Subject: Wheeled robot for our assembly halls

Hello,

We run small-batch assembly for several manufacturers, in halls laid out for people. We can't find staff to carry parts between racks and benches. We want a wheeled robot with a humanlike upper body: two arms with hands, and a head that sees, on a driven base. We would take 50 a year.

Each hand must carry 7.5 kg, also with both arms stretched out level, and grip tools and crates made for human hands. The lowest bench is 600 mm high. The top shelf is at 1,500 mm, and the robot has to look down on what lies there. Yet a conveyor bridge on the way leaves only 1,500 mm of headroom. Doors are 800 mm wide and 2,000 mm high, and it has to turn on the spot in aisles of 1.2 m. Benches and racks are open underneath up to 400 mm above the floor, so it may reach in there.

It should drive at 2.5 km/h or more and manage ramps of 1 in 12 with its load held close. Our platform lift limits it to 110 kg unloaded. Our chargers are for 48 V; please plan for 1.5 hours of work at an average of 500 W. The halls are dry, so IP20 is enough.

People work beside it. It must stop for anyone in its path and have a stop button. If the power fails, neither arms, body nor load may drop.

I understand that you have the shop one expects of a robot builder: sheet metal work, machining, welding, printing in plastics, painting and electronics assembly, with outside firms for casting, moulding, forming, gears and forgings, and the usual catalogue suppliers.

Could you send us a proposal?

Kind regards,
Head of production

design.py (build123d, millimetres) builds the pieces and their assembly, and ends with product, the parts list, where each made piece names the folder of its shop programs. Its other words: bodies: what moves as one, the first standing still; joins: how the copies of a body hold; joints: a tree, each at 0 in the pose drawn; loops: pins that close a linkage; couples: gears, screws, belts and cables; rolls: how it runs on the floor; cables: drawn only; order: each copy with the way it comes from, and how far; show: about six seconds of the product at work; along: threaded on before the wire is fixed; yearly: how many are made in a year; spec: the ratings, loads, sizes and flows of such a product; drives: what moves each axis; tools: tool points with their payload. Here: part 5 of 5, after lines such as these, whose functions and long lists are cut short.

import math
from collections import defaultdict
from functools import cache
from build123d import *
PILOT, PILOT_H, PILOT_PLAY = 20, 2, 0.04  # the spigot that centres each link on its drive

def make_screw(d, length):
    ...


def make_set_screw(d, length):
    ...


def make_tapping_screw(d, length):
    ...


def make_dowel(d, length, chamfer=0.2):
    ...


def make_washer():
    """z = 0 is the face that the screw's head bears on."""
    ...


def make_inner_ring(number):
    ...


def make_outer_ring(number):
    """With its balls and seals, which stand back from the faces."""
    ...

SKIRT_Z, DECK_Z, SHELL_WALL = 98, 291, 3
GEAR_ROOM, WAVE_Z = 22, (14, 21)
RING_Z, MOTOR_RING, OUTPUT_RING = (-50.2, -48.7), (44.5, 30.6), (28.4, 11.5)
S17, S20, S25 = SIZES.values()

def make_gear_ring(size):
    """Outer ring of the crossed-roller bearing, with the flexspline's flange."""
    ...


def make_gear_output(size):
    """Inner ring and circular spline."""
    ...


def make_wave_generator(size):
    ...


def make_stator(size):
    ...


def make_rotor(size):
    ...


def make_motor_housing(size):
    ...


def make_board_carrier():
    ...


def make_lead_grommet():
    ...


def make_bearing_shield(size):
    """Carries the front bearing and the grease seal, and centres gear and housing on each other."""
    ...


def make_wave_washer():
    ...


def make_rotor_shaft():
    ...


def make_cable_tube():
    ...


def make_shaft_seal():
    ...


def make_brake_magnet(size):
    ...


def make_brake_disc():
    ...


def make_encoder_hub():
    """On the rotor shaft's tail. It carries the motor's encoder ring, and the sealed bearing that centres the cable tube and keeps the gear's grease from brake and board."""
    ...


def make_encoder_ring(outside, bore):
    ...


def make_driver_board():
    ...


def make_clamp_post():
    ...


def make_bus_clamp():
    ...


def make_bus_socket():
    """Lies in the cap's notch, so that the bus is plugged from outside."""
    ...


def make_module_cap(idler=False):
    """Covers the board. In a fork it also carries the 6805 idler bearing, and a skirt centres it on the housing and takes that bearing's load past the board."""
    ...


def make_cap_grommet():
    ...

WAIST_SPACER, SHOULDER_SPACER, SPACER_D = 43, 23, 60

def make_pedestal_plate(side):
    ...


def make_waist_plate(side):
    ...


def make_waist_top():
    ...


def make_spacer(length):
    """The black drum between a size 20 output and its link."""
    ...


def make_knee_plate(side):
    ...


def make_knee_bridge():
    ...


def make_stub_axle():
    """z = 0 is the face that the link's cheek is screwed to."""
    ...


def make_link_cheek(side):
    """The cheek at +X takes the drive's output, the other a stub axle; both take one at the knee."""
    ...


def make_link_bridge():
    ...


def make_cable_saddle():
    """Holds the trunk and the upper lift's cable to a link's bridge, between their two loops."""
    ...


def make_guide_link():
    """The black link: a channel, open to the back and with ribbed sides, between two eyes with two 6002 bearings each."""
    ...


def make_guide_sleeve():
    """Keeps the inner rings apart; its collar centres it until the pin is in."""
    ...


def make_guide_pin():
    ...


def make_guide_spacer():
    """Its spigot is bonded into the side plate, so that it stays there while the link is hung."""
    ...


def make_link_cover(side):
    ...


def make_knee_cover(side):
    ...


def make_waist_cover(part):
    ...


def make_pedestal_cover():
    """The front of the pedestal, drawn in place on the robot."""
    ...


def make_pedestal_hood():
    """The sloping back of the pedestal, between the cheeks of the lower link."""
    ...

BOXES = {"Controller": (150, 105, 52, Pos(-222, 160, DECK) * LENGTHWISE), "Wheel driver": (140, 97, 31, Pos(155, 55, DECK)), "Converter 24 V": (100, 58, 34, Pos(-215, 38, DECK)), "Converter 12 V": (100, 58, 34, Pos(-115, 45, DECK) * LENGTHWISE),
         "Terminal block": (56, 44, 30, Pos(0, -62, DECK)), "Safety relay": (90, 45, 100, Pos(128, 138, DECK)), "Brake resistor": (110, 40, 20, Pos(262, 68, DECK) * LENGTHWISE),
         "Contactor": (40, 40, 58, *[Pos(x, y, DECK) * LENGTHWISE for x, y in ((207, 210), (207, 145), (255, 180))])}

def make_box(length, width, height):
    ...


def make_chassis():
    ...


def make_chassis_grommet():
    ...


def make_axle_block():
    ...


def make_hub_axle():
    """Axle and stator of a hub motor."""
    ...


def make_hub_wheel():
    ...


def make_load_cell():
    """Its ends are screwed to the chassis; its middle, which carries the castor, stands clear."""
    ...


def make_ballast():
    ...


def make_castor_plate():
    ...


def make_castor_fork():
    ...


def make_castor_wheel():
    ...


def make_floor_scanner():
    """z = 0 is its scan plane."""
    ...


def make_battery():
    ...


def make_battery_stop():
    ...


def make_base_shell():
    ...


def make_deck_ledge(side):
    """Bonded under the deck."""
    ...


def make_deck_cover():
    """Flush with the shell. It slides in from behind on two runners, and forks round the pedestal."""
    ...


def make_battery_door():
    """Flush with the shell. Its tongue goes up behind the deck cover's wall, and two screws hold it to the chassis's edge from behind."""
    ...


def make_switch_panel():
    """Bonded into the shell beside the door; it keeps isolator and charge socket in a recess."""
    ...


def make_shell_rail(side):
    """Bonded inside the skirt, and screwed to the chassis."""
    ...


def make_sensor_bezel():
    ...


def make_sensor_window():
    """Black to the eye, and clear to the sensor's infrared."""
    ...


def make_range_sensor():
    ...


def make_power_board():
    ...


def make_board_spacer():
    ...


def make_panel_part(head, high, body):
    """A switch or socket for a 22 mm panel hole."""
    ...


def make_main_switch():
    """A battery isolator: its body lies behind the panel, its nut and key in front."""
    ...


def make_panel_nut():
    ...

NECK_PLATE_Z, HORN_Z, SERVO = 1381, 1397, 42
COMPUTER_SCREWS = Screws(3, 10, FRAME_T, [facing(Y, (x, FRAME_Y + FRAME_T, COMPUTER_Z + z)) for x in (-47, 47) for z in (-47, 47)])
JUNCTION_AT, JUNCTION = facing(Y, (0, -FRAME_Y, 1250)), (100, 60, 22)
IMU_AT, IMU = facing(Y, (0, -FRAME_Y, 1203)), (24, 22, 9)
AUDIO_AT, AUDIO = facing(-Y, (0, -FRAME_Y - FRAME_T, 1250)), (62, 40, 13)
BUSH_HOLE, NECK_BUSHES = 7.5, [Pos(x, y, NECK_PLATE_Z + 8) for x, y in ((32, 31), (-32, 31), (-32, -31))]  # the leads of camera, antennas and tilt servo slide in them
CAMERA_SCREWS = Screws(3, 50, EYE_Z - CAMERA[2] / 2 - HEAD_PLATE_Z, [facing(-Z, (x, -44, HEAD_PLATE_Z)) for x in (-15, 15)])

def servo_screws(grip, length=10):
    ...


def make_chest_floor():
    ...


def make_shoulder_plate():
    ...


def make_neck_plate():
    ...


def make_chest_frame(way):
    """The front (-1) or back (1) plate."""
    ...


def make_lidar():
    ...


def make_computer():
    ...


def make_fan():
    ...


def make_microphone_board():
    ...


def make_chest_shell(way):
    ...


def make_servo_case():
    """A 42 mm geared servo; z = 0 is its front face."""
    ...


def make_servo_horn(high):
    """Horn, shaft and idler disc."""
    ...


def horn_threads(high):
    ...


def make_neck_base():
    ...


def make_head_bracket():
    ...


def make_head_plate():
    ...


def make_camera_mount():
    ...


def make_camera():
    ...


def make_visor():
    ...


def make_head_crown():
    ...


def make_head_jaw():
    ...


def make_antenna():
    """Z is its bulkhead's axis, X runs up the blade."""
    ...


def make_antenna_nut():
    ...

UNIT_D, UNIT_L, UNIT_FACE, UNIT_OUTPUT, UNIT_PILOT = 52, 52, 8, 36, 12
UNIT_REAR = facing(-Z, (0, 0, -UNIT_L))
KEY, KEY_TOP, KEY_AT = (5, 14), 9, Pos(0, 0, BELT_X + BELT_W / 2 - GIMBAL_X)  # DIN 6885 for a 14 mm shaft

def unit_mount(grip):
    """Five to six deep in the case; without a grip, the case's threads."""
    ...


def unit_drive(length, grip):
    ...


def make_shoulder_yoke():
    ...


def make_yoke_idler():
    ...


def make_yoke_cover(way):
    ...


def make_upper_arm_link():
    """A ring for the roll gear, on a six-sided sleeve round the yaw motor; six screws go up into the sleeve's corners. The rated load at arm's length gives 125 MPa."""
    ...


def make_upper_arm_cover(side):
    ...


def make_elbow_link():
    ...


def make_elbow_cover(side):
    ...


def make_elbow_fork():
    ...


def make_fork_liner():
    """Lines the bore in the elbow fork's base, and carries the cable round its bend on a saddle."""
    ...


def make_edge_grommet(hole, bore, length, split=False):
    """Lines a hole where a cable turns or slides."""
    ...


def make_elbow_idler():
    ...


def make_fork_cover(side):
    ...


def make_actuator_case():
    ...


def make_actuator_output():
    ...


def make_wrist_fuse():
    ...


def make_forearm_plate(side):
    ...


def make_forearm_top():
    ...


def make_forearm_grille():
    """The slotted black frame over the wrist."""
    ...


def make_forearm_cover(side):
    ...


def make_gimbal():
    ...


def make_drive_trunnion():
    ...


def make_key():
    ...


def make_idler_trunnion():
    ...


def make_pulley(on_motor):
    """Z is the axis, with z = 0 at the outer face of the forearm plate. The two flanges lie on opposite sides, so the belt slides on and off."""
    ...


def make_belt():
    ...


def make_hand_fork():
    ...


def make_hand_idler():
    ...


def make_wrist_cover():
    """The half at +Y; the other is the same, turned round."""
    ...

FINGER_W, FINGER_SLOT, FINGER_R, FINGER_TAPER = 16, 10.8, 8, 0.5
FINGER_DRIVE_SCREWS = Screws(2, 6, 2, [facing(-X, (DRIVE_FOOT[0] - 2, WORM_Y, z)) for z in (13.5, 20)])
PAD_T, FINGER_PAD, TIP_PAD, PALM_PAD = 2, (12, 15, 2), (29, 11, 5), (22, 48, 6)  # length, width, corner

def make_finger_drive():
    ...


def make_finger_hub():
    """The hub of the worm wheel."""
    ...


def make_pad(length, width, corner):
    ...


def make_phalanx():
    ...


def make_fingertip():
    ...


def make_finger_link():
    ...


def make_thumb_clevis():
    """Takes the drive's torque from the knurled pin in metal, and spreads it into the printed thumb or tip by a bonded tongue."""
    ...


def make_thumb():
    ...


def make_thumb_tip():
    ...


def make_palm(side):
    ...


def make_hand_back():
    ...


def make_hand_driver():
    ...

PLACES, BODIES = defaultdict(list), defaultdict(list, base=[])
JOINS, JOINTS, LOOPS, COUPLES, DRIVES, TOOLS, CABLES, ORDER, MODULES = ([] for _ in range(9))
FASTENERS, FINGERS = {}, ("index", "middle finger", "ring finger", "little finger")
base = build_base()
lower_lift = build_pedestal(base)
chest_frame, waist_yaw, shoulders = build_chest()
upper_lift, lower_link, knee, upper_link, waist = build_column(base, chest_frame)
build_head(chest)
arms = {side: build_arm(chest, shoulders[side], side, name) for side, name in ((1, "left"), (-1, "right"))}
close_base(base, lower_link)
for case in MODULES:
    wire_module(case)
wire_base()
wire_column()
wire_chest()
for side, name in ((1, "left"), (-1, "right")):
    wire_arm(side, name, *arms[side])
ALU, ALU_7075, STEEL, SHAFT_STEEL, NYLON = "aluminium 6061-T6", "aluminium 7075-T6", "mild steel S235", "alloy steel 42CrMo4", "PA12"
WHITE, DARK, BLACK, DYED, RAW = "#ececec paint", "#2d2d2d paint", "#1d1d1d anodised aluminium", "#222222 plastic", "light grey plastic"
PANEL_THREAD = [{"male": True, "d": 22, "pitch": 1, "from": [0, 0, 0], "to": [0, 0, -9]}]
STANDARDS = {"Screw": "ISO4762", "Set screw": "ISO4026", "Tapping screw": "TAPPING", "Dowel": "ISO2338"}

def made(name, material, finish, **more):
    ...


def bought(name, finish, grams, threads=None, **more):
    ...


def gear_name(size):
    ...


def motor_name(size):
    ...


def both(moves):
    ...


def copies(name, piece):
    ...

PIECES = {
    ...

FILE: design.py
    "Split bush": bought("split cable bush for a 7.5 mm hole, bore 5, nylon", "black plastic", 0.2, material="PA6"),
    "Cable bush": bought("cable bush for a 7.5 mm hole, bore 5, nylon", "black plastic", 0.2, material="PA6"),
    "Servo case": bought("geared servo 42 mm, 24 V 26 W, 200:1, with spring-applied brake, encoder, CAN driver and 120 ohm terminator", BLACK, 260, servo_screws(0, 7).listed()),
    "Pan servo horn": bought("geared servo 42 mm, 24 V 26 W, 200:1, with spring-applied brake, encoder, CAN driver and 120 ohm terminator", BLACK, 40, [t for s in horn_threads(HORN_Z - NECK_PLATE_Z) for t in s.listed()]),
    "Chest frame back": made("Chest frame back", ALU, "aluminium"),
    "GPU computer": bought("GPU computer 110 x 110 x 42, 12 V 60 W, with heat sink", "dark grey paint", 870, COMPUTER_SCREWS.listed()),
    "Lidar": bought("3D lidar with a hemispherical field, 360 x 90 deg, 12 V 6.5 W, Ethernet", "dark grey paint", 265),
    "Fan": bought("fan 60 x 15, 12 V 2 W", "black plastic", 35),
    "Guide link": made("Guide link", ALU, BLACK),
    "Bearing 6002 outer": {"bought": "BEARING 6002"},
    "Bearing 6002 inner": {"bought": "BEARING 6002"},
    "Guide sleeve": made("Guide sleeve", ALU, BLACK),
    "Guide spacer": made("Guide spacer", ALU, BLACK),
    "Guide pin": bought("ground shaft 15 h6 x 108, hardened steel", "steel", 150),
    "Knee bridge": made("Knee bridge", ALU, BLACK),
    "Knee plate left": made("Knee plate left", ALU_7075, BLACK),
    "Knee plate right": made("Knee plate right", ALU_7075, BLACK),
    "Waist drive plate": made("Waist drive plate", ALU_7075, BLACK),
    "Waist idler plate": made("Waist idler plate", ALU_7075, BLACK),
    "Pedestal hood": made("Pedestal hood", NYLON, DARK),
    "Pedestal cover": made("Pedestal cover", NYLON, DARK),
    "Knee cover left": made("Knee cover left", NYLON, WHITE, inside=DYED),
    "Knee cover right": made("Knee cover right", NYLON, WHITE, inside=DYED),
    "Waist cover front": made("Waist cover front", NYLON, WHITE),
    "Waist cover back": made("Waist cover back", NYLON, WHITE),
    "Drive cheek": made("Drive cheek", ALU_7075, BLACK),
    "Link bridge": made("Link bridge", ALU, BLACK),
    "Cable saddle": made("Cable saddle", NYLON, DYED),
    "Idler cheek": made("Idler cheek", ALU_7075, BLACK),
    "Link cover drive side": made("Link cover drive side", NYLON, WHITE),
    "Link cover idler side": made("Link cover idler side", NYLON, WHITE),
    "Neck base": made("Neck base", ALU, BLACK),
    "Tilt servo horn": bought("geared servo 42 mm, 24 V 26 W, 200:1, with spring-applied brake, encoder, CAN driver and 120 ohm terminator", BLACK, 40, [t for s in horn_threads(8) for t in s.listed()]),
    "Head plate": made("Head plate", ALU, BLACK),
    "Head bracket": made("Head bracket", ALU, BLACK),
    "Camera mount": made("Camera mount", NYLON, RAW),
    "Stereo camera": bought("stereo camera, 120 mm base, USB 3", "#202020 paint", 166, CAMERA_SCREWS.listed()),
    "Head jaw": made("Head jaw", NYLON, WHITE),
    "Antenna": bought("dual-band antenna with elbow and bulkhead", "black plastic", 22, [{"male": True, "d": 6, "pitch": 1, "from": [0, 0, 0], "to": [0, 0, -11]}]),
    "Antenna nut": {"bought": "ISO4035 M6"},
    "Visor": made("Visor", NYLON, "#1c1c1c paint"),
    "Head crown": made("Head crown", NYLON, WHITE),
    "Shoulder spacer": made("Shoulder spacer", ALU, BLACK),
    "Shoulder yoke": made("Shoulder yoke", ALU_7075, BLACK),
    "Upper arm link": made("Upper arm link", ALU_7075, BLACK),
    "Motor housing 17": made("Motor housing 17", ALU, "aluminium"),
    "Stator 17": bought(motor_name(S17), "copper", S17.grams[3]),
    "Rotor 17": bought(motor_name(S17), "steel", S17.grams[4]),
    "Bearing shield 17": made("Bearing shield 17", ALU, "aluminium"),
    "Gear ring 17": bought(gear_name(S17), "steel", S17.grams[0]),
    "Gear output 17": bought(gear_name(S17), "steel", S17.grams[1], S17.output_threads().listed(S17.face - GEAR_ROOM)),
    "Wave generator 17": bought(gear_name(S17), "steel", S17.grams[2]),
    "Idler cap": made("Idler cap", ALU, BLACK),
    "Upper arm cover inner": made("Upper arm cover inner", NYLON, WHITE),
    "Upper arm cover outer": made("Upper arm cover outer", NYLON, WHITE),
    "Yoke idler": made("Yoke idler", ALU_7075, BLACK),
    "Bearing 6805 outer": {"bought": "BEARING 6805"},
    "Bearing 6805 inner": {"bought": "BEARING 6805"},
    "Yoke cover": made("Yoke cover", NYLON, WHITE),
    "Elbow link": made("Elbow link", ALU_7075, BLACK),
    "Elbow cover outer": made("Elbow cover outer", NYLON, WHITE),
    "Elbow cover inner": made("Elbow cover inner", NYLON, WHITE),
    "Forearm top": made("Forearm top", ALU, BLACK),
    "Actuator case": bought("joint actuator 52 mm, 48 V 100 W, strain wave 100:1, with brake, encoders, CAN driver, stop input and through wiring", BLACK, 350, unit_mount(0).listed() + unit_mount(0).at(UNIT_REAR).listed()),
    "Actuator output": bought("joint actuator 52 mm, 48 V 100 W, strain wave 100:1, with brake, encoders, CAN driver, stop input and through wiring", "steel", 70, unit_drive(6, 0).at(Pos(0, 0, UNIT_FACE)).listed()),
    "Forearm outer plate": made("Forearm outer plate", ALU_7075, BLACK),
    "Wrist fuse": bought("in-line fuse holder with two ears and five through poles, fuse 4 A slow, 63 V", "black plastic", 5),
    "Forearm grille": made("Forearm grille", ALU, BLACK),
    "Gimbal": made("Gimbal", ALU_7075, BLACK),
    "Drive trunnion": made("Drive trunnion", SHAFT_STEEL, "steel"),
    "Idler trunnion": made("Idler trunnion", SHAFT_STEEL, "steel"),
    "Forearm inner plate": made("Forearm inner plate", ALU_7075, BLACK),
    "Key": bought("parallel key 5 x 5 x 14, DIN 6885 A", "steel", 2.5),
    "Wrist pulley": bought("timing pulley AT5, 32 teeth, 16 wide, one flange, bore 14 with keyway", BLACK, 85, [{"male": False, "d": 4, "pitch": 0.7, "from": [24.5, 0, 11], "to": [KEY_TOP, 0, 11]}]),
    "Wrist belt": bought("timing belt 16 AT5-300 GEN III, steel cords, 44 N a tooth and cm", "black rubber", 17, material="rubber PU"),
    "Motor pulley": bought("timing pulley AT5, 24 teeth, 16 wide, one flange, face mounting", "aluminium", 38),
    "Palm left": made("Palm left", NYLON, DYED),
    "Finger drive": bought("worm gear motor, self-locking: brushless 12 mm, 12 V 5 W, with Hall sensors, planetary 64:1, worm 24:1, foot mounting, hollow output", "blackened steel", 28, FINGER_DRIVE_SCREWS.listed()),
    "Finger drive hub": bought("worm gear motor, self-locking: brushless 12 mm, 12 V 5 W, with Hall sensors, planetary 64:1, worm 24:1, foot mounting, hollow output", "steel", 1),
    "Finger link": made("Finger link", "stainless steel 304", "steel"),
    "Fingertip": made("Fingertip", NYLON, DYED),
    "Tip pad": made("Tip pad", "rubber NBR", "#1e1e1e rubber"),
    "Finger pad": made("Finger pad", "rubber NBR", "#1e1e1e rubber"),
    "Palm pad": made("Palm pad", "rubber NBR", "#1e1e1e rubber"),
    "Link pin": bought("knurled pin 2.5 x 10, straight knurl to 2.8, with a plain end", "steel", 0.4),
    "Phalanx": made("Phalanx", ALU_7075, BLACK),
    "Knuckle pin": bought("knurled pin 3 x 16, straight knurl to 3.3, hardened", "steel", 0.9),
    "Finger pin": {"bought": "ISO2338 2.5x16"},
    "Hand driver": bought("brushless motor driver module, 6 channels of 12 V 1 A, 48 V in, CAN with 120 ohm terminator", "green plastic", 8),
    "Hand back": made("Hand back", NYLON, WHITE),
    "Thumb clevis": made("Thumb clevis", ALU_7075, BLACK),
    "Thumb": made("Thumb", NYLON, DYED),
    "Thumb tip": made("Thumb tip", NYLON, DYED),
    "Hand fork": made("Hand fork", ALU_7075, BLACK),
    "Wrist grommet": bought("cable grommet for a 12 mm hole, bore 9", "black rubber", 0.3, material="rubber NBR"),
    "Hand idler": made("Hand idler", ALU_7075, BLACK),
    "Wrist cover": made("Wrist cover", NYLON, WHITE),
    "Elbow fork": made("Elbow fork", ALU_7075, BLACK),
    "Fork liner": made("Fork liner", NYLON, DYED),
    "Forearm cover inner": made("Forearm cover inner", NYLON, WHITE),
    "Forearm cover outer": made("Forearm cover outer", NYLON, WHITE),
    "Elbow grommet": bought("cable grommet for a 20 mm hole, bore 16", "black rubber", 1, material="rubber NBR"),
    "Elbow idler": made("Elbow idler", ALU_7075, BLACK),
    "Fork cover outer": made("Fork cover outer", NYLON, WHITE),
    "Fork cover inner": made("Fork cover inner", NYLON, WHITE),
    "Palm right": made("Palm right", NYLON, DYED),
    "Chest shell front": made("Chest shell front", NYLON, WHITE),
    "Microphone board": made("Microphone board", "FR4", "black plastic"),
    "Chest shell back": made("Chest shell back", NYLON, WHITE),
    "Stop button": bought("emergency stop button 22 mm, 2 NC", "red plastic", 45, PANEL_THREAD),
    "Panel nut": bought("panel nut M22 x 1", "black plastic", 3, [{"male": False, "d": 22, "pitch": 1, "from": [0, 0, 0], "to": [0, 0, -4]}]),
    "Battery": bought("lithium battery 48 V 20 Ah in a slide-in metal case, with protection circuit, thermistor and 40 A fuse, and a charge port with 10 A fuse that its pilot switches on", "blue paint", 8600),
    "Battery door": made("Battery door", NYLON, DARK),
    "Main switch": bought("battery isolator switch for a 22 mm hole, 48 V 50 A", "red plastic", 90, [{"male": True, "d": 22, "pitch": 1, "from": [0, 0, 5], "to": [0, 0, -SHELL_WALL]}]),
    "Charge socket": bought("charge socket 22 mm, shrouded, 2 poles of 10 A and a pilot", "black plastic", 25, PANEL_THREAD),
    **{name: {"bought": " ".join((STANDARDS[name.rpartition(" ")[0]], name.rpartition(" ")[2]))} for name in FASTENERS},
}

if __name__ == "__main__":
    assembly = Compound(children=[
        *copies("Chassis", make_chassis()),  # Chassis
        *copies("Axle block", make_axle_block()),  # Axle block
        *copies("Hub motor axle", make_hub_axle()),  # Hub motor axle
        *copies("Hub motor wheel", make_hub_wheel()),  # Hub motor wheel
        *copies("Load cell", make_load_cell()),  # Load cell
        *copies("Castor plate", make_castor_plate()),  # Castor plate
        *copies("Castor fork", make_castor_fork()),  # Castor fork
        *copies("Castor wheel", make_castor_wheel()),  # Castor wheel
        *copies("Ballast", make_ballast()),  # Ballast
        *copies("Floor scanner", make_floor_scanner()),  # Floor scanner
        *copies("Battery stop", make_battery_stop()),  # Battery stop
        *copies("Chassis grommet", make_chassis_grommet()),  # Chassis grommet
        *copies("Controller", make_box(*BOXES["Controller"][:3])),  # Controller
        *copies("Wheel driver", make_box(*BOXES["Wheel driver"][:3])),  # Wheel driver
        *copies("Converter 24 V", make_box(*BOXES["Converter 24 V"][:3])),  # Converter 24 V
        *copies("Converter 12 V", make_box(*BOXES["Converter 12 V"][:3])),  # Converter 12 V
        *copies("Terminal block", make_box(*BOXES["Terminal block"][:3])),  # Terminal block
        *copies("Safety relay", make_box(*BOXES["Safety relay"][:3])),  # Safety relay
        *copies("Brake resistor", make_box(*BOXES["Brake resistor"][:3])),  # Brake resistor
        *copies("Contactor", make_box(*BOXES["Contactor"][:3])),  # Contactor
        *copies("Board spacer", make_board_spacer()),  # Board spacer
        *copies("Power board", make_power_board()),  # Power board
        *copies("Base shell", make_base_shell()),  # Base shell
        *copies("Shell rail left", make_shell_rail(1)),  # Shell rail left
        *copies("Shell rail right", make_shell_rail(-1)),  # Shell rail right
        *copies("Deck ledge left", make_deck_ledge(1)),  # Deck ledge left
        *copies("Deck ledge right", make_deck_ledge(-1)),  # Deck ledge right
        *copies("Deck cover", make_deck_cover()),  # Deck cover
        *copies("Sensor bezel", make_sensor_bezel()),  # Sensor bezel
        *copies("Sensor window", make_sensor_window()),  # Sensor window
        *copies("Range sensor", make_range_sensor()),  # Range sensor
        *copies("Switch panel", make_switch_panel()),  # Switch panel
        *copies("Pedestal drive plate", make_pedestal_plate(1)),  # Pedestal drive plate
        *copies("Motor housing 25", make_motor_housing(S25)),  # Motor housing 25
        *copies("Lead grommet", make_lead_grommet()),  # Lead grommet
        *copies("Stator 25", make_stator(S25)),  # Stator 25
        *copies("Bearing 6803 outer", make_outer_ring(6803)),  # Bearing 6803 outer
        *copies("Bearing 6803 inner", make_inner_ring(6803)),  # Bearing 6803 inner
        *copies("Rotor shaft", make_rotor_shaft()),  # Rotor shaft
        *copies("Rotor 25", make_rotor(S25)),  # Rotor 25
        *copies("Bearing shield 25", make_bearing_shield(S25)),  # Bearing shield 25
        *copies("Shaft seal", make_shaft_seal()),  # Shaft seal
        *copies("Wave washer", make_wave_washer()),  # Wave washer
        *copies("Gear ring 25", make_gear_ring(S25)),  # Gear ring 25
        *copies("Gear output 25", make_gear_output(S25)),  # Gear output 25
        *copies("Wave generator 25", make_wave_generator(S25)),  # Wave generator 25
        *copies("Cable tube", make_cable_tube()),  # Cable tube
        *copies("Brake magnet 72", make_brake_magnet(S25)),  # Brake magnet 72
        *copies("Brake disc 72", make_brake_disc()),  # Brake disc 72
        *copies("Board carrier", make_board_carrier()),  # Board carrier
        *copies("Encoder hub", make_encoder_hub()),  # Encoder hub
        *copies("Bearing 6701 outer", make_outer_ring(6701)),  # Bearing 6701 outer
        *copies("Bearing 6701 inner", make_inner_ring(6701)),  # Bearing 6701 inner
        *copies("Motor encoder ring", make_encoder_ring(*MOTOR_RING)),  # Motor encoder ring
        *copies("Output encoder ring", make_encoder_ring(*OUTPUT_RING)),  # Output encoder ring
        *copies("Driver board", make_driver_board()),  # Driver board
        *copies("Bus socket", make_bus_socket()),  # Bus socket
        *copies("Clamp post", make_clamp_post()),  # Clamp post
        *copies("Bus clamp", make_bus_clamp()),  # Bus clamp
        *copies("Module cap", make_module_cap()),  # Module cap
        *copies("Cap grommet", make_cap_grommet()),  # Cap grommet
        *copies("Pedestal idler plate", make_pedestal_plate(-1)),  # Pedestal idler plate
        *copies("Bearing 6005 outer", make_outer_ring(6005)),  # Bearing 6005 outer
        *copies("Bearing 6005 inner", make_inner_ring(6005)),  # Bearing 6005 inner
        *copies("Stub axle", make_stub_axle()),  # Stub axle
        *copies("Chest floor", make_chest_floor()),  # Chest floor
        *copies("Motor housing 20", make_motor_housing(S20)),  # Motor housing 20
        *copies("Stator 20", make_stator(S20)),  # Stator 20
        *copies("Rotor 20", make_rotor(S20)),  # Rotor 20
        *copies("Bearing shield 20", make_bearing_shield(S20)),  # Bearing shield 20
        *copies("Gear ring 20", make_gear_ring(S20)),  # Gear ring 20
        *copies("Gear output 20", make_gear_output(S20)),  # Gear output 20
        *copies("Wave generator 20", make_wave_generator(S20)),  # Wave generator 20
        *copies("Brake magnet 52", make_brake_magnet(S20)),  # Brake magnet 52
        *copies("Brake disc 52", make_brake_disc()),  # Brake disc 52
        *copies("Waist spacer", make_spacer(WAIST_SPACER)),  # Waist spacer
        *copies("Waist top", make_waist_top()),  # Waist top
        *copies("Chest frame front", make_chest_frame(-1)),  # Chest frame front
        *copies("Bus junction", make_box(*JUNCTION)),  # Bus junction
        *copies("Inertial unit", make_box(*IMU)),  # Inertial unit
        *copies("Audio interface", make_box(*AUDIO)),  # Audio interface
        *copies("Washer M4", make_washer()),  # Washer M4
        *copies("Shoulder plate", make_shoulder_plate()),  # Shoulder plate
        *copies("Neck plate", make_neck_plate()),  # Neck plate
        *copies("Split bush", make_edge_grommet(BUSH_HOLE, 5, 8, split=True)),  # Split bush
        *copies("Cable bush", make_edge_grommet(BUSH_HOLE, 5, 8)),  # Cable bush
        *copies("Servo case", make_servo_case()),  # Servo case
        *copies("Pan servo horn", make_servo_horn(HORN_Z - NECK_PLATE_Z)),  # Pan servo horn
        *copies("Chest frame back", make_chest_frame(1)),  # Chest frame back
        *copies("GPU computer", make_computer()),  # GPU computer
        *copies("Lidar", make_lidar()),  # Lidar
        *copies("Fan", make_fan()),  # Fan
        *copies("Guide link", make_guide_link()),  # Guide link
        *copies("Bearing 6002 outer", make_outer_ring(6002)),  # Bearing 6002 outer
        *copies("Bearing 6002 inner", make_inner_ring(6002)),  # Bearing 6002 inner
        *copies("Guide sleeve", make_guide_sleeve()),  # Guide sleeve
        *copies("Guide spacer", make_guide_spacer()),  # Guide spacer
        *copies("Guide pin", make_guide_pin()),  # Guide pin
        *copies("Knee bridge", make_knee_bridge()),  # Knee bridge
        *copies("Knee plate left", make_knee_plate(1)),  # Knee plate left
        *copies("Knee plate right", make_knee_plate(-1)),  # Knee plate right
        *copies("Waist drive plate", make_waist_plate(1)),  # Waist drive plate
        *copies("Waist idler plate", make_waist_plate(-1)),  # Waist idler plate
        *copies("Pedestal hood", make_pedestal_hood()),  # Pedestal hood
        *copies("Pedestal cover", make_pedestal_cover()),  # Pedestal cover
        *copies("Knee cover left", make_knee_cover(1)),  # Knee cover left
        *copies("Knee cover right", make_knee_cover(-1)),  # Knee cover right
        *copies("Waist cover front", make_waist_cover("front")),  # Waist cover front
        *copies("Waist cover back", make_waist_cover("back")),  # Waist cover back
        *copies("Drive cheek", make_link_cheek(1)),  # Drive cheek
        *copies("Link bridge", make_link_bridge()),  # Link bridge
        *copies("Cable saddle", make_cable_saddle()),  # Cable saddle
        *copies("Idler cheek", make_link_cheek(-1)),  # Idler cheek
        *copies("Link cover drive side", make_link_cover(1)),  # Link cover drive side
        *copies("Link cover idler side", make_link_cover(-1)),  # Link cover idler side
        *copies("Neck base", make_neck_base()),  # Neck base
        *copies("Tilt servo horn", make_servo_horn(8)),  # Tilt servo horn
        *copies("Head plate", make_head_plate()),  # Head plate
        *copies("Head bracket", make_head_bracket()),  # Head bracket
        *copies("Camera mount", make_camera_mount()),  # Camera mount
        *copies("Stereo camera", make_camera()),  # Stereo camera
        *copies("Head jaw", make_head_jaw()),  # Head jaw
        *copies("Antenna", make_antenna()),  # Antenna
        *copies("Antenna nut", make_antenna_nut()),  # Antenna nut
        *copies("Visor", make_visor()),  # Visor
        *copies("Head crown", make_head_crown()),  # Head crown
        *copies("Shoulder spacer", make_spacer(SHOULDER_SPACER)),  # Shoulder spacer
        *copies("Shoulder yoke", make_shoulder_yoke()),  # Shoulder yoke
        *copies("Upper arm link", make_upper_arm_link()),  # Upper arm link
        *copies("Motor housing 17", make_motor_housing(S17)),  # Motor housing 17
        *copies("Stator 17", make_stator(S17)),  # Stator 17
        *copies("Rotor 17", make_rotor(S17)),  # Rotor 17
        *copies("Bearing shield 17", make_bearing_shield(S17)),  # Bearing shield 17
        *copies("Gear ring 17", make_gear_ring(S17)),  # Gear ring 17
        *copies("Gear output 17", make_gear_output(S17)),  # Gear output 17
        *copies("Wave generator 17", make_wave_generator(S17)),  # Wave generator 17
        *copies("Idler cap", make_module_cap(idler=True)),  # Idler cap
        *copies("Upper arm cover inner", make_upper_arm_cover(-1)),  # Upper arm cover inner
        *copies("Upper arm cover outer", make_upper_arm_cover(1)),  # Upper arm cover outer
        *copies("Yoke idler", make_yoke_idler()),  # Yoke idler
        *copies("Bearing 6805 outer", make_outer_ring(6805)),  # Bearing 6805 outer
        *copies("Bearing 6805 inner", make_inner_ring(6805)),  # Bearing 6805 inner
        *copies("Yoke cover", make_yoke_cover(1)),  # Yoke cover
        *copies("Elbow link", make_elbow_link()),  # Elbow link
        *copies("Elbow cover outer", make_elbow_cover(1)),  # Elbow cover outer
        *copies("Elbow cover inner", make_elbow_cover(-1)),  # Elbow cover inner
        *copies("Forearm top", make_forearm_top()),  # Forearm top
        *copies("Actuator case", make_actuator_case()),  # Actuator case
        *copies("Actuator output", make_actuator_output()),  # Actuator output
        *copies("Forearm outer plate", make_forearm_plate(1)),  # Forearm outer plate
        *copies("Wrist fuse", make_wrist_fuse()),  # Wrist fuse

        *copies("Forearm grille", make_forearm_grille()),  # Forearm grille
        *copies("Gimbal", make_gimbal()),  # Gimbal
        *copies("Drive trunnion", make_drive_trunnion()),  # Drive trunnion
        *copies("Idler trunnion", make_idler_trunnion()),  # Idler trunnion
        *copies("Forearm inner plate", make_forearm_plate(-1)),  # Forearm inner plate
        *copies("Key", make_key()),  # Key
        *copies("Wrist pulley", make_pulley(False)),  # Wrist pulley
        *copies("Wrist belt", make_belt()),  # Wrist belt
        *copies("Motor pulley", make_pulley(True)),  # Motor pulley
        *copies("Palm left", make_palm(1)),  # Palm left
        *copies("Finger drive", make_finger_drive()),  # Finger drive
        *copies("Finger drive hub", make_finger_hub()),  # Finger drive hub
        *copies("Finger link", make_finger_link()),  # Finger link
        *copies("Fingertip", make_fingertip()),  # Fingertip
        *copies("Tip pad", make_pad(*TIP_PAD)),  # Tip pad
        *copies("Finger pad", make_pad(*FINGER_PAD)),  # Finger pad
        *copies("Palm pad", make_pad(*PALM_PAD)),  # Palm pad
        *copies("Link pin", make_dowel(2.5, 10)),  # Link pin
        *copies("Phalanx", make_phalanx()),  # Phalanx
        *copies("Knuckle pin", make_dowel(3, FINGER_W)),  # Knuckle pin
        *copies("Finger pin", make_dowel(2.5, FINGER_W)),  # Finger pin
        *copies("Hand driver", make_hand_driver()),  # Hand driver
        *copies("Hand back", make_hand_back()),  # Hand back
        *copies("Thumb clevis", make_thumb_clevis()),  # Thumb clevis
        *copies("Thumb", make_thumb()),  # Thumb
        *copies("Thumb tip", make_thumb_tip()),  # Thumb tip
        *copies("Hand fork", make_hand_fork()),  # Hand fork
        *copies("Wrist grommet", make_edge_grommet(UNIT_PILOT, 9, 3)),  # Wrist grommet
        *copies("Hand idler", make_hand_idler()),  # Hand idler
        *copies("Wrist cover", make_wrist_cover()),  # Wrist cover
        *copies("Elbow fork", make_elbow_fork()),  # Elbow fork
        *copies("Fork liner", make_fork_liner()),  # Fork liner
        *copies("Forearm cover inner", make_forearm_cover(-1)),  # Forearm cover inner
        *copies("Forearm cover outer", make_forearm_cover(1)),  # Forearm cover outer
        *copies("Elbow grommet", make_edge_grommet(PILOT, 16, 4)),  # Elbow grommet
        *copies("Elbow idler", make_elbow_idler()),  # Elbow idler
        *copies("Fork cover outer", make_fork_cover(1)),  # Fork cover outer
        *copies("Fork cover inner", make_fork_cover(-1)),  # Fork cover inner
        *copies("Palm right", make_palm(-1)),  # Palm right
        *copies("Chest shell front", make_chest_shell(-1)),  # Chest shell front
        *copies("Microphone board", make_microphone_board()),  # Microphone board
        *copies("Chest shell back", make_chest_shell(1)),  # Chest shell back
        *copies("Stop button", make_panel_part(38, 22, 30)),  # Stop button
        *copies("Panel nut", make_panel_nut()),  # Panel nut
        *copies("Battery", make_battery()),  # Battery
        *copies("Battery door", make_battery_door()),  # Battery door
        *copies("Main switch", make_main_switch()),  # Main switch
        *copies("Charge socket", make_panel_part(21, 11, 30)),  # Charge socket
        *copies("Screw M2x4", make_screw(2, 4)),  # Screw M2x4
        *copies("Screw M2x6", make_screw(2, 6)),  # Screw M2x6
        *copies("Screw M2.5x8", make_screw(2.5, 8)),  # Screw M2.5x8
        *copies("Screw M2.5x20", make_screw(2.5, 20)),  # Screw M2.5x20
        *copies("Screw M3x8", make_screw(3, 8)),  # Screw M3x8
        *copies("Screw M3x10", make_screw(3, 10)),  # Screw M3x10
        *copies("Screw M3x12", make_screw(3, 12)),  # Screw M3x12
        *copies("Screw M3x16", make_screw(3, 16)),  # Screw M3x16
        *copies("Screw M3x20", make_screw(3, 20)),  # Screw M3x20
        *copies("Screw M3x35", make_screw(3, 35)),  # Screw M3x35
        *copies("Screw M3x40", make_screw(3, 40)),  # Screw M3x40
        *copies("Screw M3x50", make_screw(3, 50)),  # Screw M3x50
        *copies("Screw M4x8", make_screw(4, 8)),  # Screw M4x8
        *copies("Screw M4x10", make_screw(4, 10)),  # Screw M4x10
        *copies("Screw M4x12", make_screw(4, 12)),  # Screw M4x12
        *copies("Screw M4x16", make_screw(4, 16)),  # Screw M4x16
        *copies("Screw M4x20", make_screw(4, 20)),  # Screw M4x20
        *copies("Screw M4x35", make_screw(4, 35)),  # Screw M4x35
        *copies("Screw M5x12", make_screw(5, 12)),  # Screw M5x12
        *copies("Screw M5x16", make_screw(5, 16)),  # Screw M5x16
        *copies("Screw M5x35", make_screw(5, 35)),  # Screw M5x35
        *copies("Screw M5x40", make_screw(5, 40)),  # Screw M5x40
        *copies("Screw M5x60", make_screw(5, 60)),  # Screw M5x60
        *copies("Screw M6x12", make_screw(6, 12)),  # Screw M6x12
        *copies("Screw M6x16", make_screw(6, 16)),  # Screw M6x16
        *copies("Screw M6x20", make_screw(6, 20)),  # Screw M6x20
        *copies("Screw M8x30", make_screw(8, 30)),  # Screw M8x30
        *copies("Screw M8x35", make_screw(8, 35)),  # Screw M8x35
        *copies("Set screw M4x6", make_set_screw(4, 6)),  # Set screw M4x6
        *copies("Set screw M4x8", make_set_screw(4, 8)),  # Set screw M4x8
        *copies("Set screw M5x6", make_set_screw(5, 6)),  # Set screw M5x6
        *copies("Set screw M8x10", make_set_screw(8, 10)),  # Set screw M8x10
        *copies("Tapping screw 2.2x6.5", make_tapping_screw(2.2, 6.5)),  # Tapping screw 2.2x6.5
        *copies("Tapping screw 2.2x9.5", make_tapping_screw(2.2, 9.5)),  # Tapping screw 2.2x9.5
        *copies("Tapping screw 2.2x13", make_tapping_screw(2.2, 13)),  # Tapping screw 2.2x13
        *copies("Tapping screw 2.9x9.5", make_tapping_screw(2.9, 9.5)),  # Tapping screw 2.9x9.5
        *copies("Tapping screw 2.9x13", make_tapping_screw(2.9, 13)),  # Tapping screw 2.9x13
        *copies("Tapping screw 2.9x16", make_tapping_screw(2.9, 16)),  # Tapping screw 2.9x16
        *copies("Tapping screw 3.9x25", make_tapping_screw(3.9, 25)),  # Tapping screw 3.9x25
        *copies("Dowel 4x10", make_dowel(4, 10, 0.4)),  # Dowel 4x10
        *copies("Dowel 6x16", make_dowel(6, 16, 0.6)),  # Dowel 6x16
    ])

product = {
    "name": "Wheeled humanoid",
    "yearly": 50,
    "pieces": PIECES,
    "bodies": dict(BODIES),
    "joins": JOINS,
    "joints": JOINTS,
    "loops": LOOPS,
    "couples": COUPLES,
    "drives": DRIVES,
    # The wheels' axis is the front of its footprint, so what the castors carry is its margin against tipping: 467 N empty, 342 with 15 kg held close, and 472 with that load and the stages at 65 and 30.
    # With 15 kg at arm's length they carry 432 N at 82 and 10, and 172 at 45 and 45; with the column leant further forward it would tip. The safety relay therefore weighs both castors, and allows:
    #   over 380 N, full speed forward. The wheels' brakes (2 x 8 N m, 1.5 m/s2) take at most 310 N off the castors, so they stay down even if the supply fails;
    #   under 380 N, or backward, 0.1 m/s, which the wheel driver limits safely, and the hands move at 0.25 m/s. It then has 0.6 J of travel, and tipping takes 2.4 J or more;
    #   under 150 N or over 850, nothing: it opens the stop line at once, and every joint's brake closes. A hold-to-run key on the wireless stop draws the arms back.
    # Parked, the brakes hold 160 N, a slope of 8 degrees with the load. It is rated for ramps of 1 in 12, which pull 99 N.
    "tools": TOOLS,
    # Rails. Battery: 48 V 20 Ah with its own 40 A fuse, through the main switch to the power board (30 A fuse).
    #   The battery's charge port is fused at 10 A and dead until the charger's pilot closes it; the pilot also tells the safety relay to keep the drives off.
    #   Drive rail, 48 V: through two stop contactors in series (50 A), then the precharge stage with a contactor of its own, to the trunk (25 A), wheel driver (15 A) and each lift (7.5 A).
    #   Stop line, 48 V: from the drive rail (0.5 A fuse) through the safety relay's instant contacts, and as one core of every bus to each driver board and actuator. Without it their gates are dead and their brakes close.
    #   24 V 8 A, from its converter: safety relay, load cells and floor scanner; through the relay's contacts the three contactor coils and, fused at 4 A in the terminal block, the neck servos (1.2 A each).
    #   12 V 15 A, from its converter: controller (2 A) and, fused at 7.5 A in the terminal block, up the trunk the GPU computer (5 A). The converters' own leads are of 2.5 mm2.
    # The trunk (thin-wall cores: 2 x 2.5 mm2 for 48 V, 2 x 1 mm2 for 12 V, 2 x 0.5 mm2 for 24 V, the stop line, one pair each for Ethernet, CAN and both stop channels) runs from the terminal block to the bus junction.
    # CAN runs in lines, each with 120 ohm at both ends: from the controller's four ports to the wheel driver, each lift and the bus junction; and from the junction, which repeats it,
    #   to waist yaw, each shoulder pitch, each neck servo, and down each arm from drive to drive to the hand driver.
    # Lifts, waist yaw, shoulders, arm yaws and elbows: the leads of motor and brake are soldered into the module's own driver board, which carries both encoders; its bus socket bears 15 A, 30 for a minute.
    #   Each lift has a 5 mm cable with 48 V, stop line and CAN, on one five-pole plug (10 A) of the power board.
    #   Waist yaw and each shoulder pitch have a 4 mm cable (2 x 1 mm2, stop line and CAN, fused at 7.5 A in the junction).
    #   Each arm has a 4.5 mm bus (2 x 1.5 mm2, stop line and CAN, fused at 15 A) from roll to wrist pitch: loose, finely stranded ETFE cores in a braided sleeve, made for torsion. All its drives at their rating draw 13.6 A, at their peak 23.
    #   A bus is soldered through the board that it leaves, and clamped to it; its contacts are clicked into their plug after they have been threaded through the tube. The three signal cores are drawn as one
    # Forearm roll, wrist pitch and wrist yaw: actuators with their own driver, brake and encoders (3 A peak), on the same bus.
    #   From wrist pitch it goes on to wrist yaw and the hand driver as a 3 mm cable (2 x 0.35 mm2, good for 5 A) behind the wrist fuse of 4 A; together they draw 2.8 A at their rating, and 4.6 for a moment.
    # Finger and thumb motors (12 V 0.4 A): from the hand driver. Their worms lock, so no stop opens the hand. The cores of motor and Hall sensors are drawn as one pair of leads each
    # Neck servos: a 3 mm cable each from the junction, with 24 V and CAN.
    # Hub motors, their encoders and brakes: a 6 mm cable each from the wheel driver (15 A peak), which also switches the braking resistor.
    # Floor scanner: 24 V and its two safety outputs to the safety relay, its scan to the controller. Its field reaches 900 mm ahead of the nose at full speed, where a stop takes 710, and 150 mm at 0.1 m/s.
    # Four range sensors: controller. Lidar, inertial unit, stereo camera, antennas, fan and audio interface: GPU computer. The audio interface gives the microphones 3.3 V and their clock.
    # Stop button: two channels through junction and trunk to the safety relay, which also watches the contactors' mirror contacts. It or the scanner makes the drives ramp down, the wheels at 0.6 m/s2;
    #   after 1.5 s the relay opens the stop line and both contactors and cuts the neck, and all brakes close.
    "cables": CABLES,
    "order": ORDER,
    "rolls": {"along": [0, -1, 0], "wheels": [[f"{name} {joint}", f"{piece}-{k}"] for k, name in ((1, "left"), (2, "right")) for joint, piece in (("wheel", "Hub motor wheel"), ("castor wheel", "Castor wheel"))]},
    "show": [
        {"move": {"roll": 350, "neck tilt": 25}, "seconds": 1.2},
        {"move": {"lower lift": 15, "upper lift": 25, **both({"shoulder pitch": 35, "shoulder roll": 18, "elbow": 25, "wrist yaw": -25, "thumb swing": -50})}, "seconds": 1.6},
        {"move": both({"shoulder roll": 2, "arm yaw": -10, "wrist yaw": 0, "thumb swing": -20, "thumb": 15, **dict.fromkeys(FINGERS, 45)}), "seconds": 1},
        {"move": {"neck tilt": 0, "lower lift": -28, "upper lift": -28, **both({"shoulder pitch": 45, "elbow": 55, "forearm roll": 40, "wrist pitch": -30})}, "seconds": 1.8},
        {"move": {"waist yaw": 60, "neck pan": 30, **both({"shoulder pitch": 70, "elbow": 10, "forearm roll": 0, "wrist pitch": -10})}, "seconds": 1.4},
        {"move": {"neck pan": -20, **both({"shoulder roll": 14, "thumb": 0, **dict.fromkeys(FINGERS, 0)})}, "seconds": 0.7},
    ],
    "spec": {"grams": 101000, "volts": 48, "watts": 500, "ip": 20, "run_hours": 1.5},
}
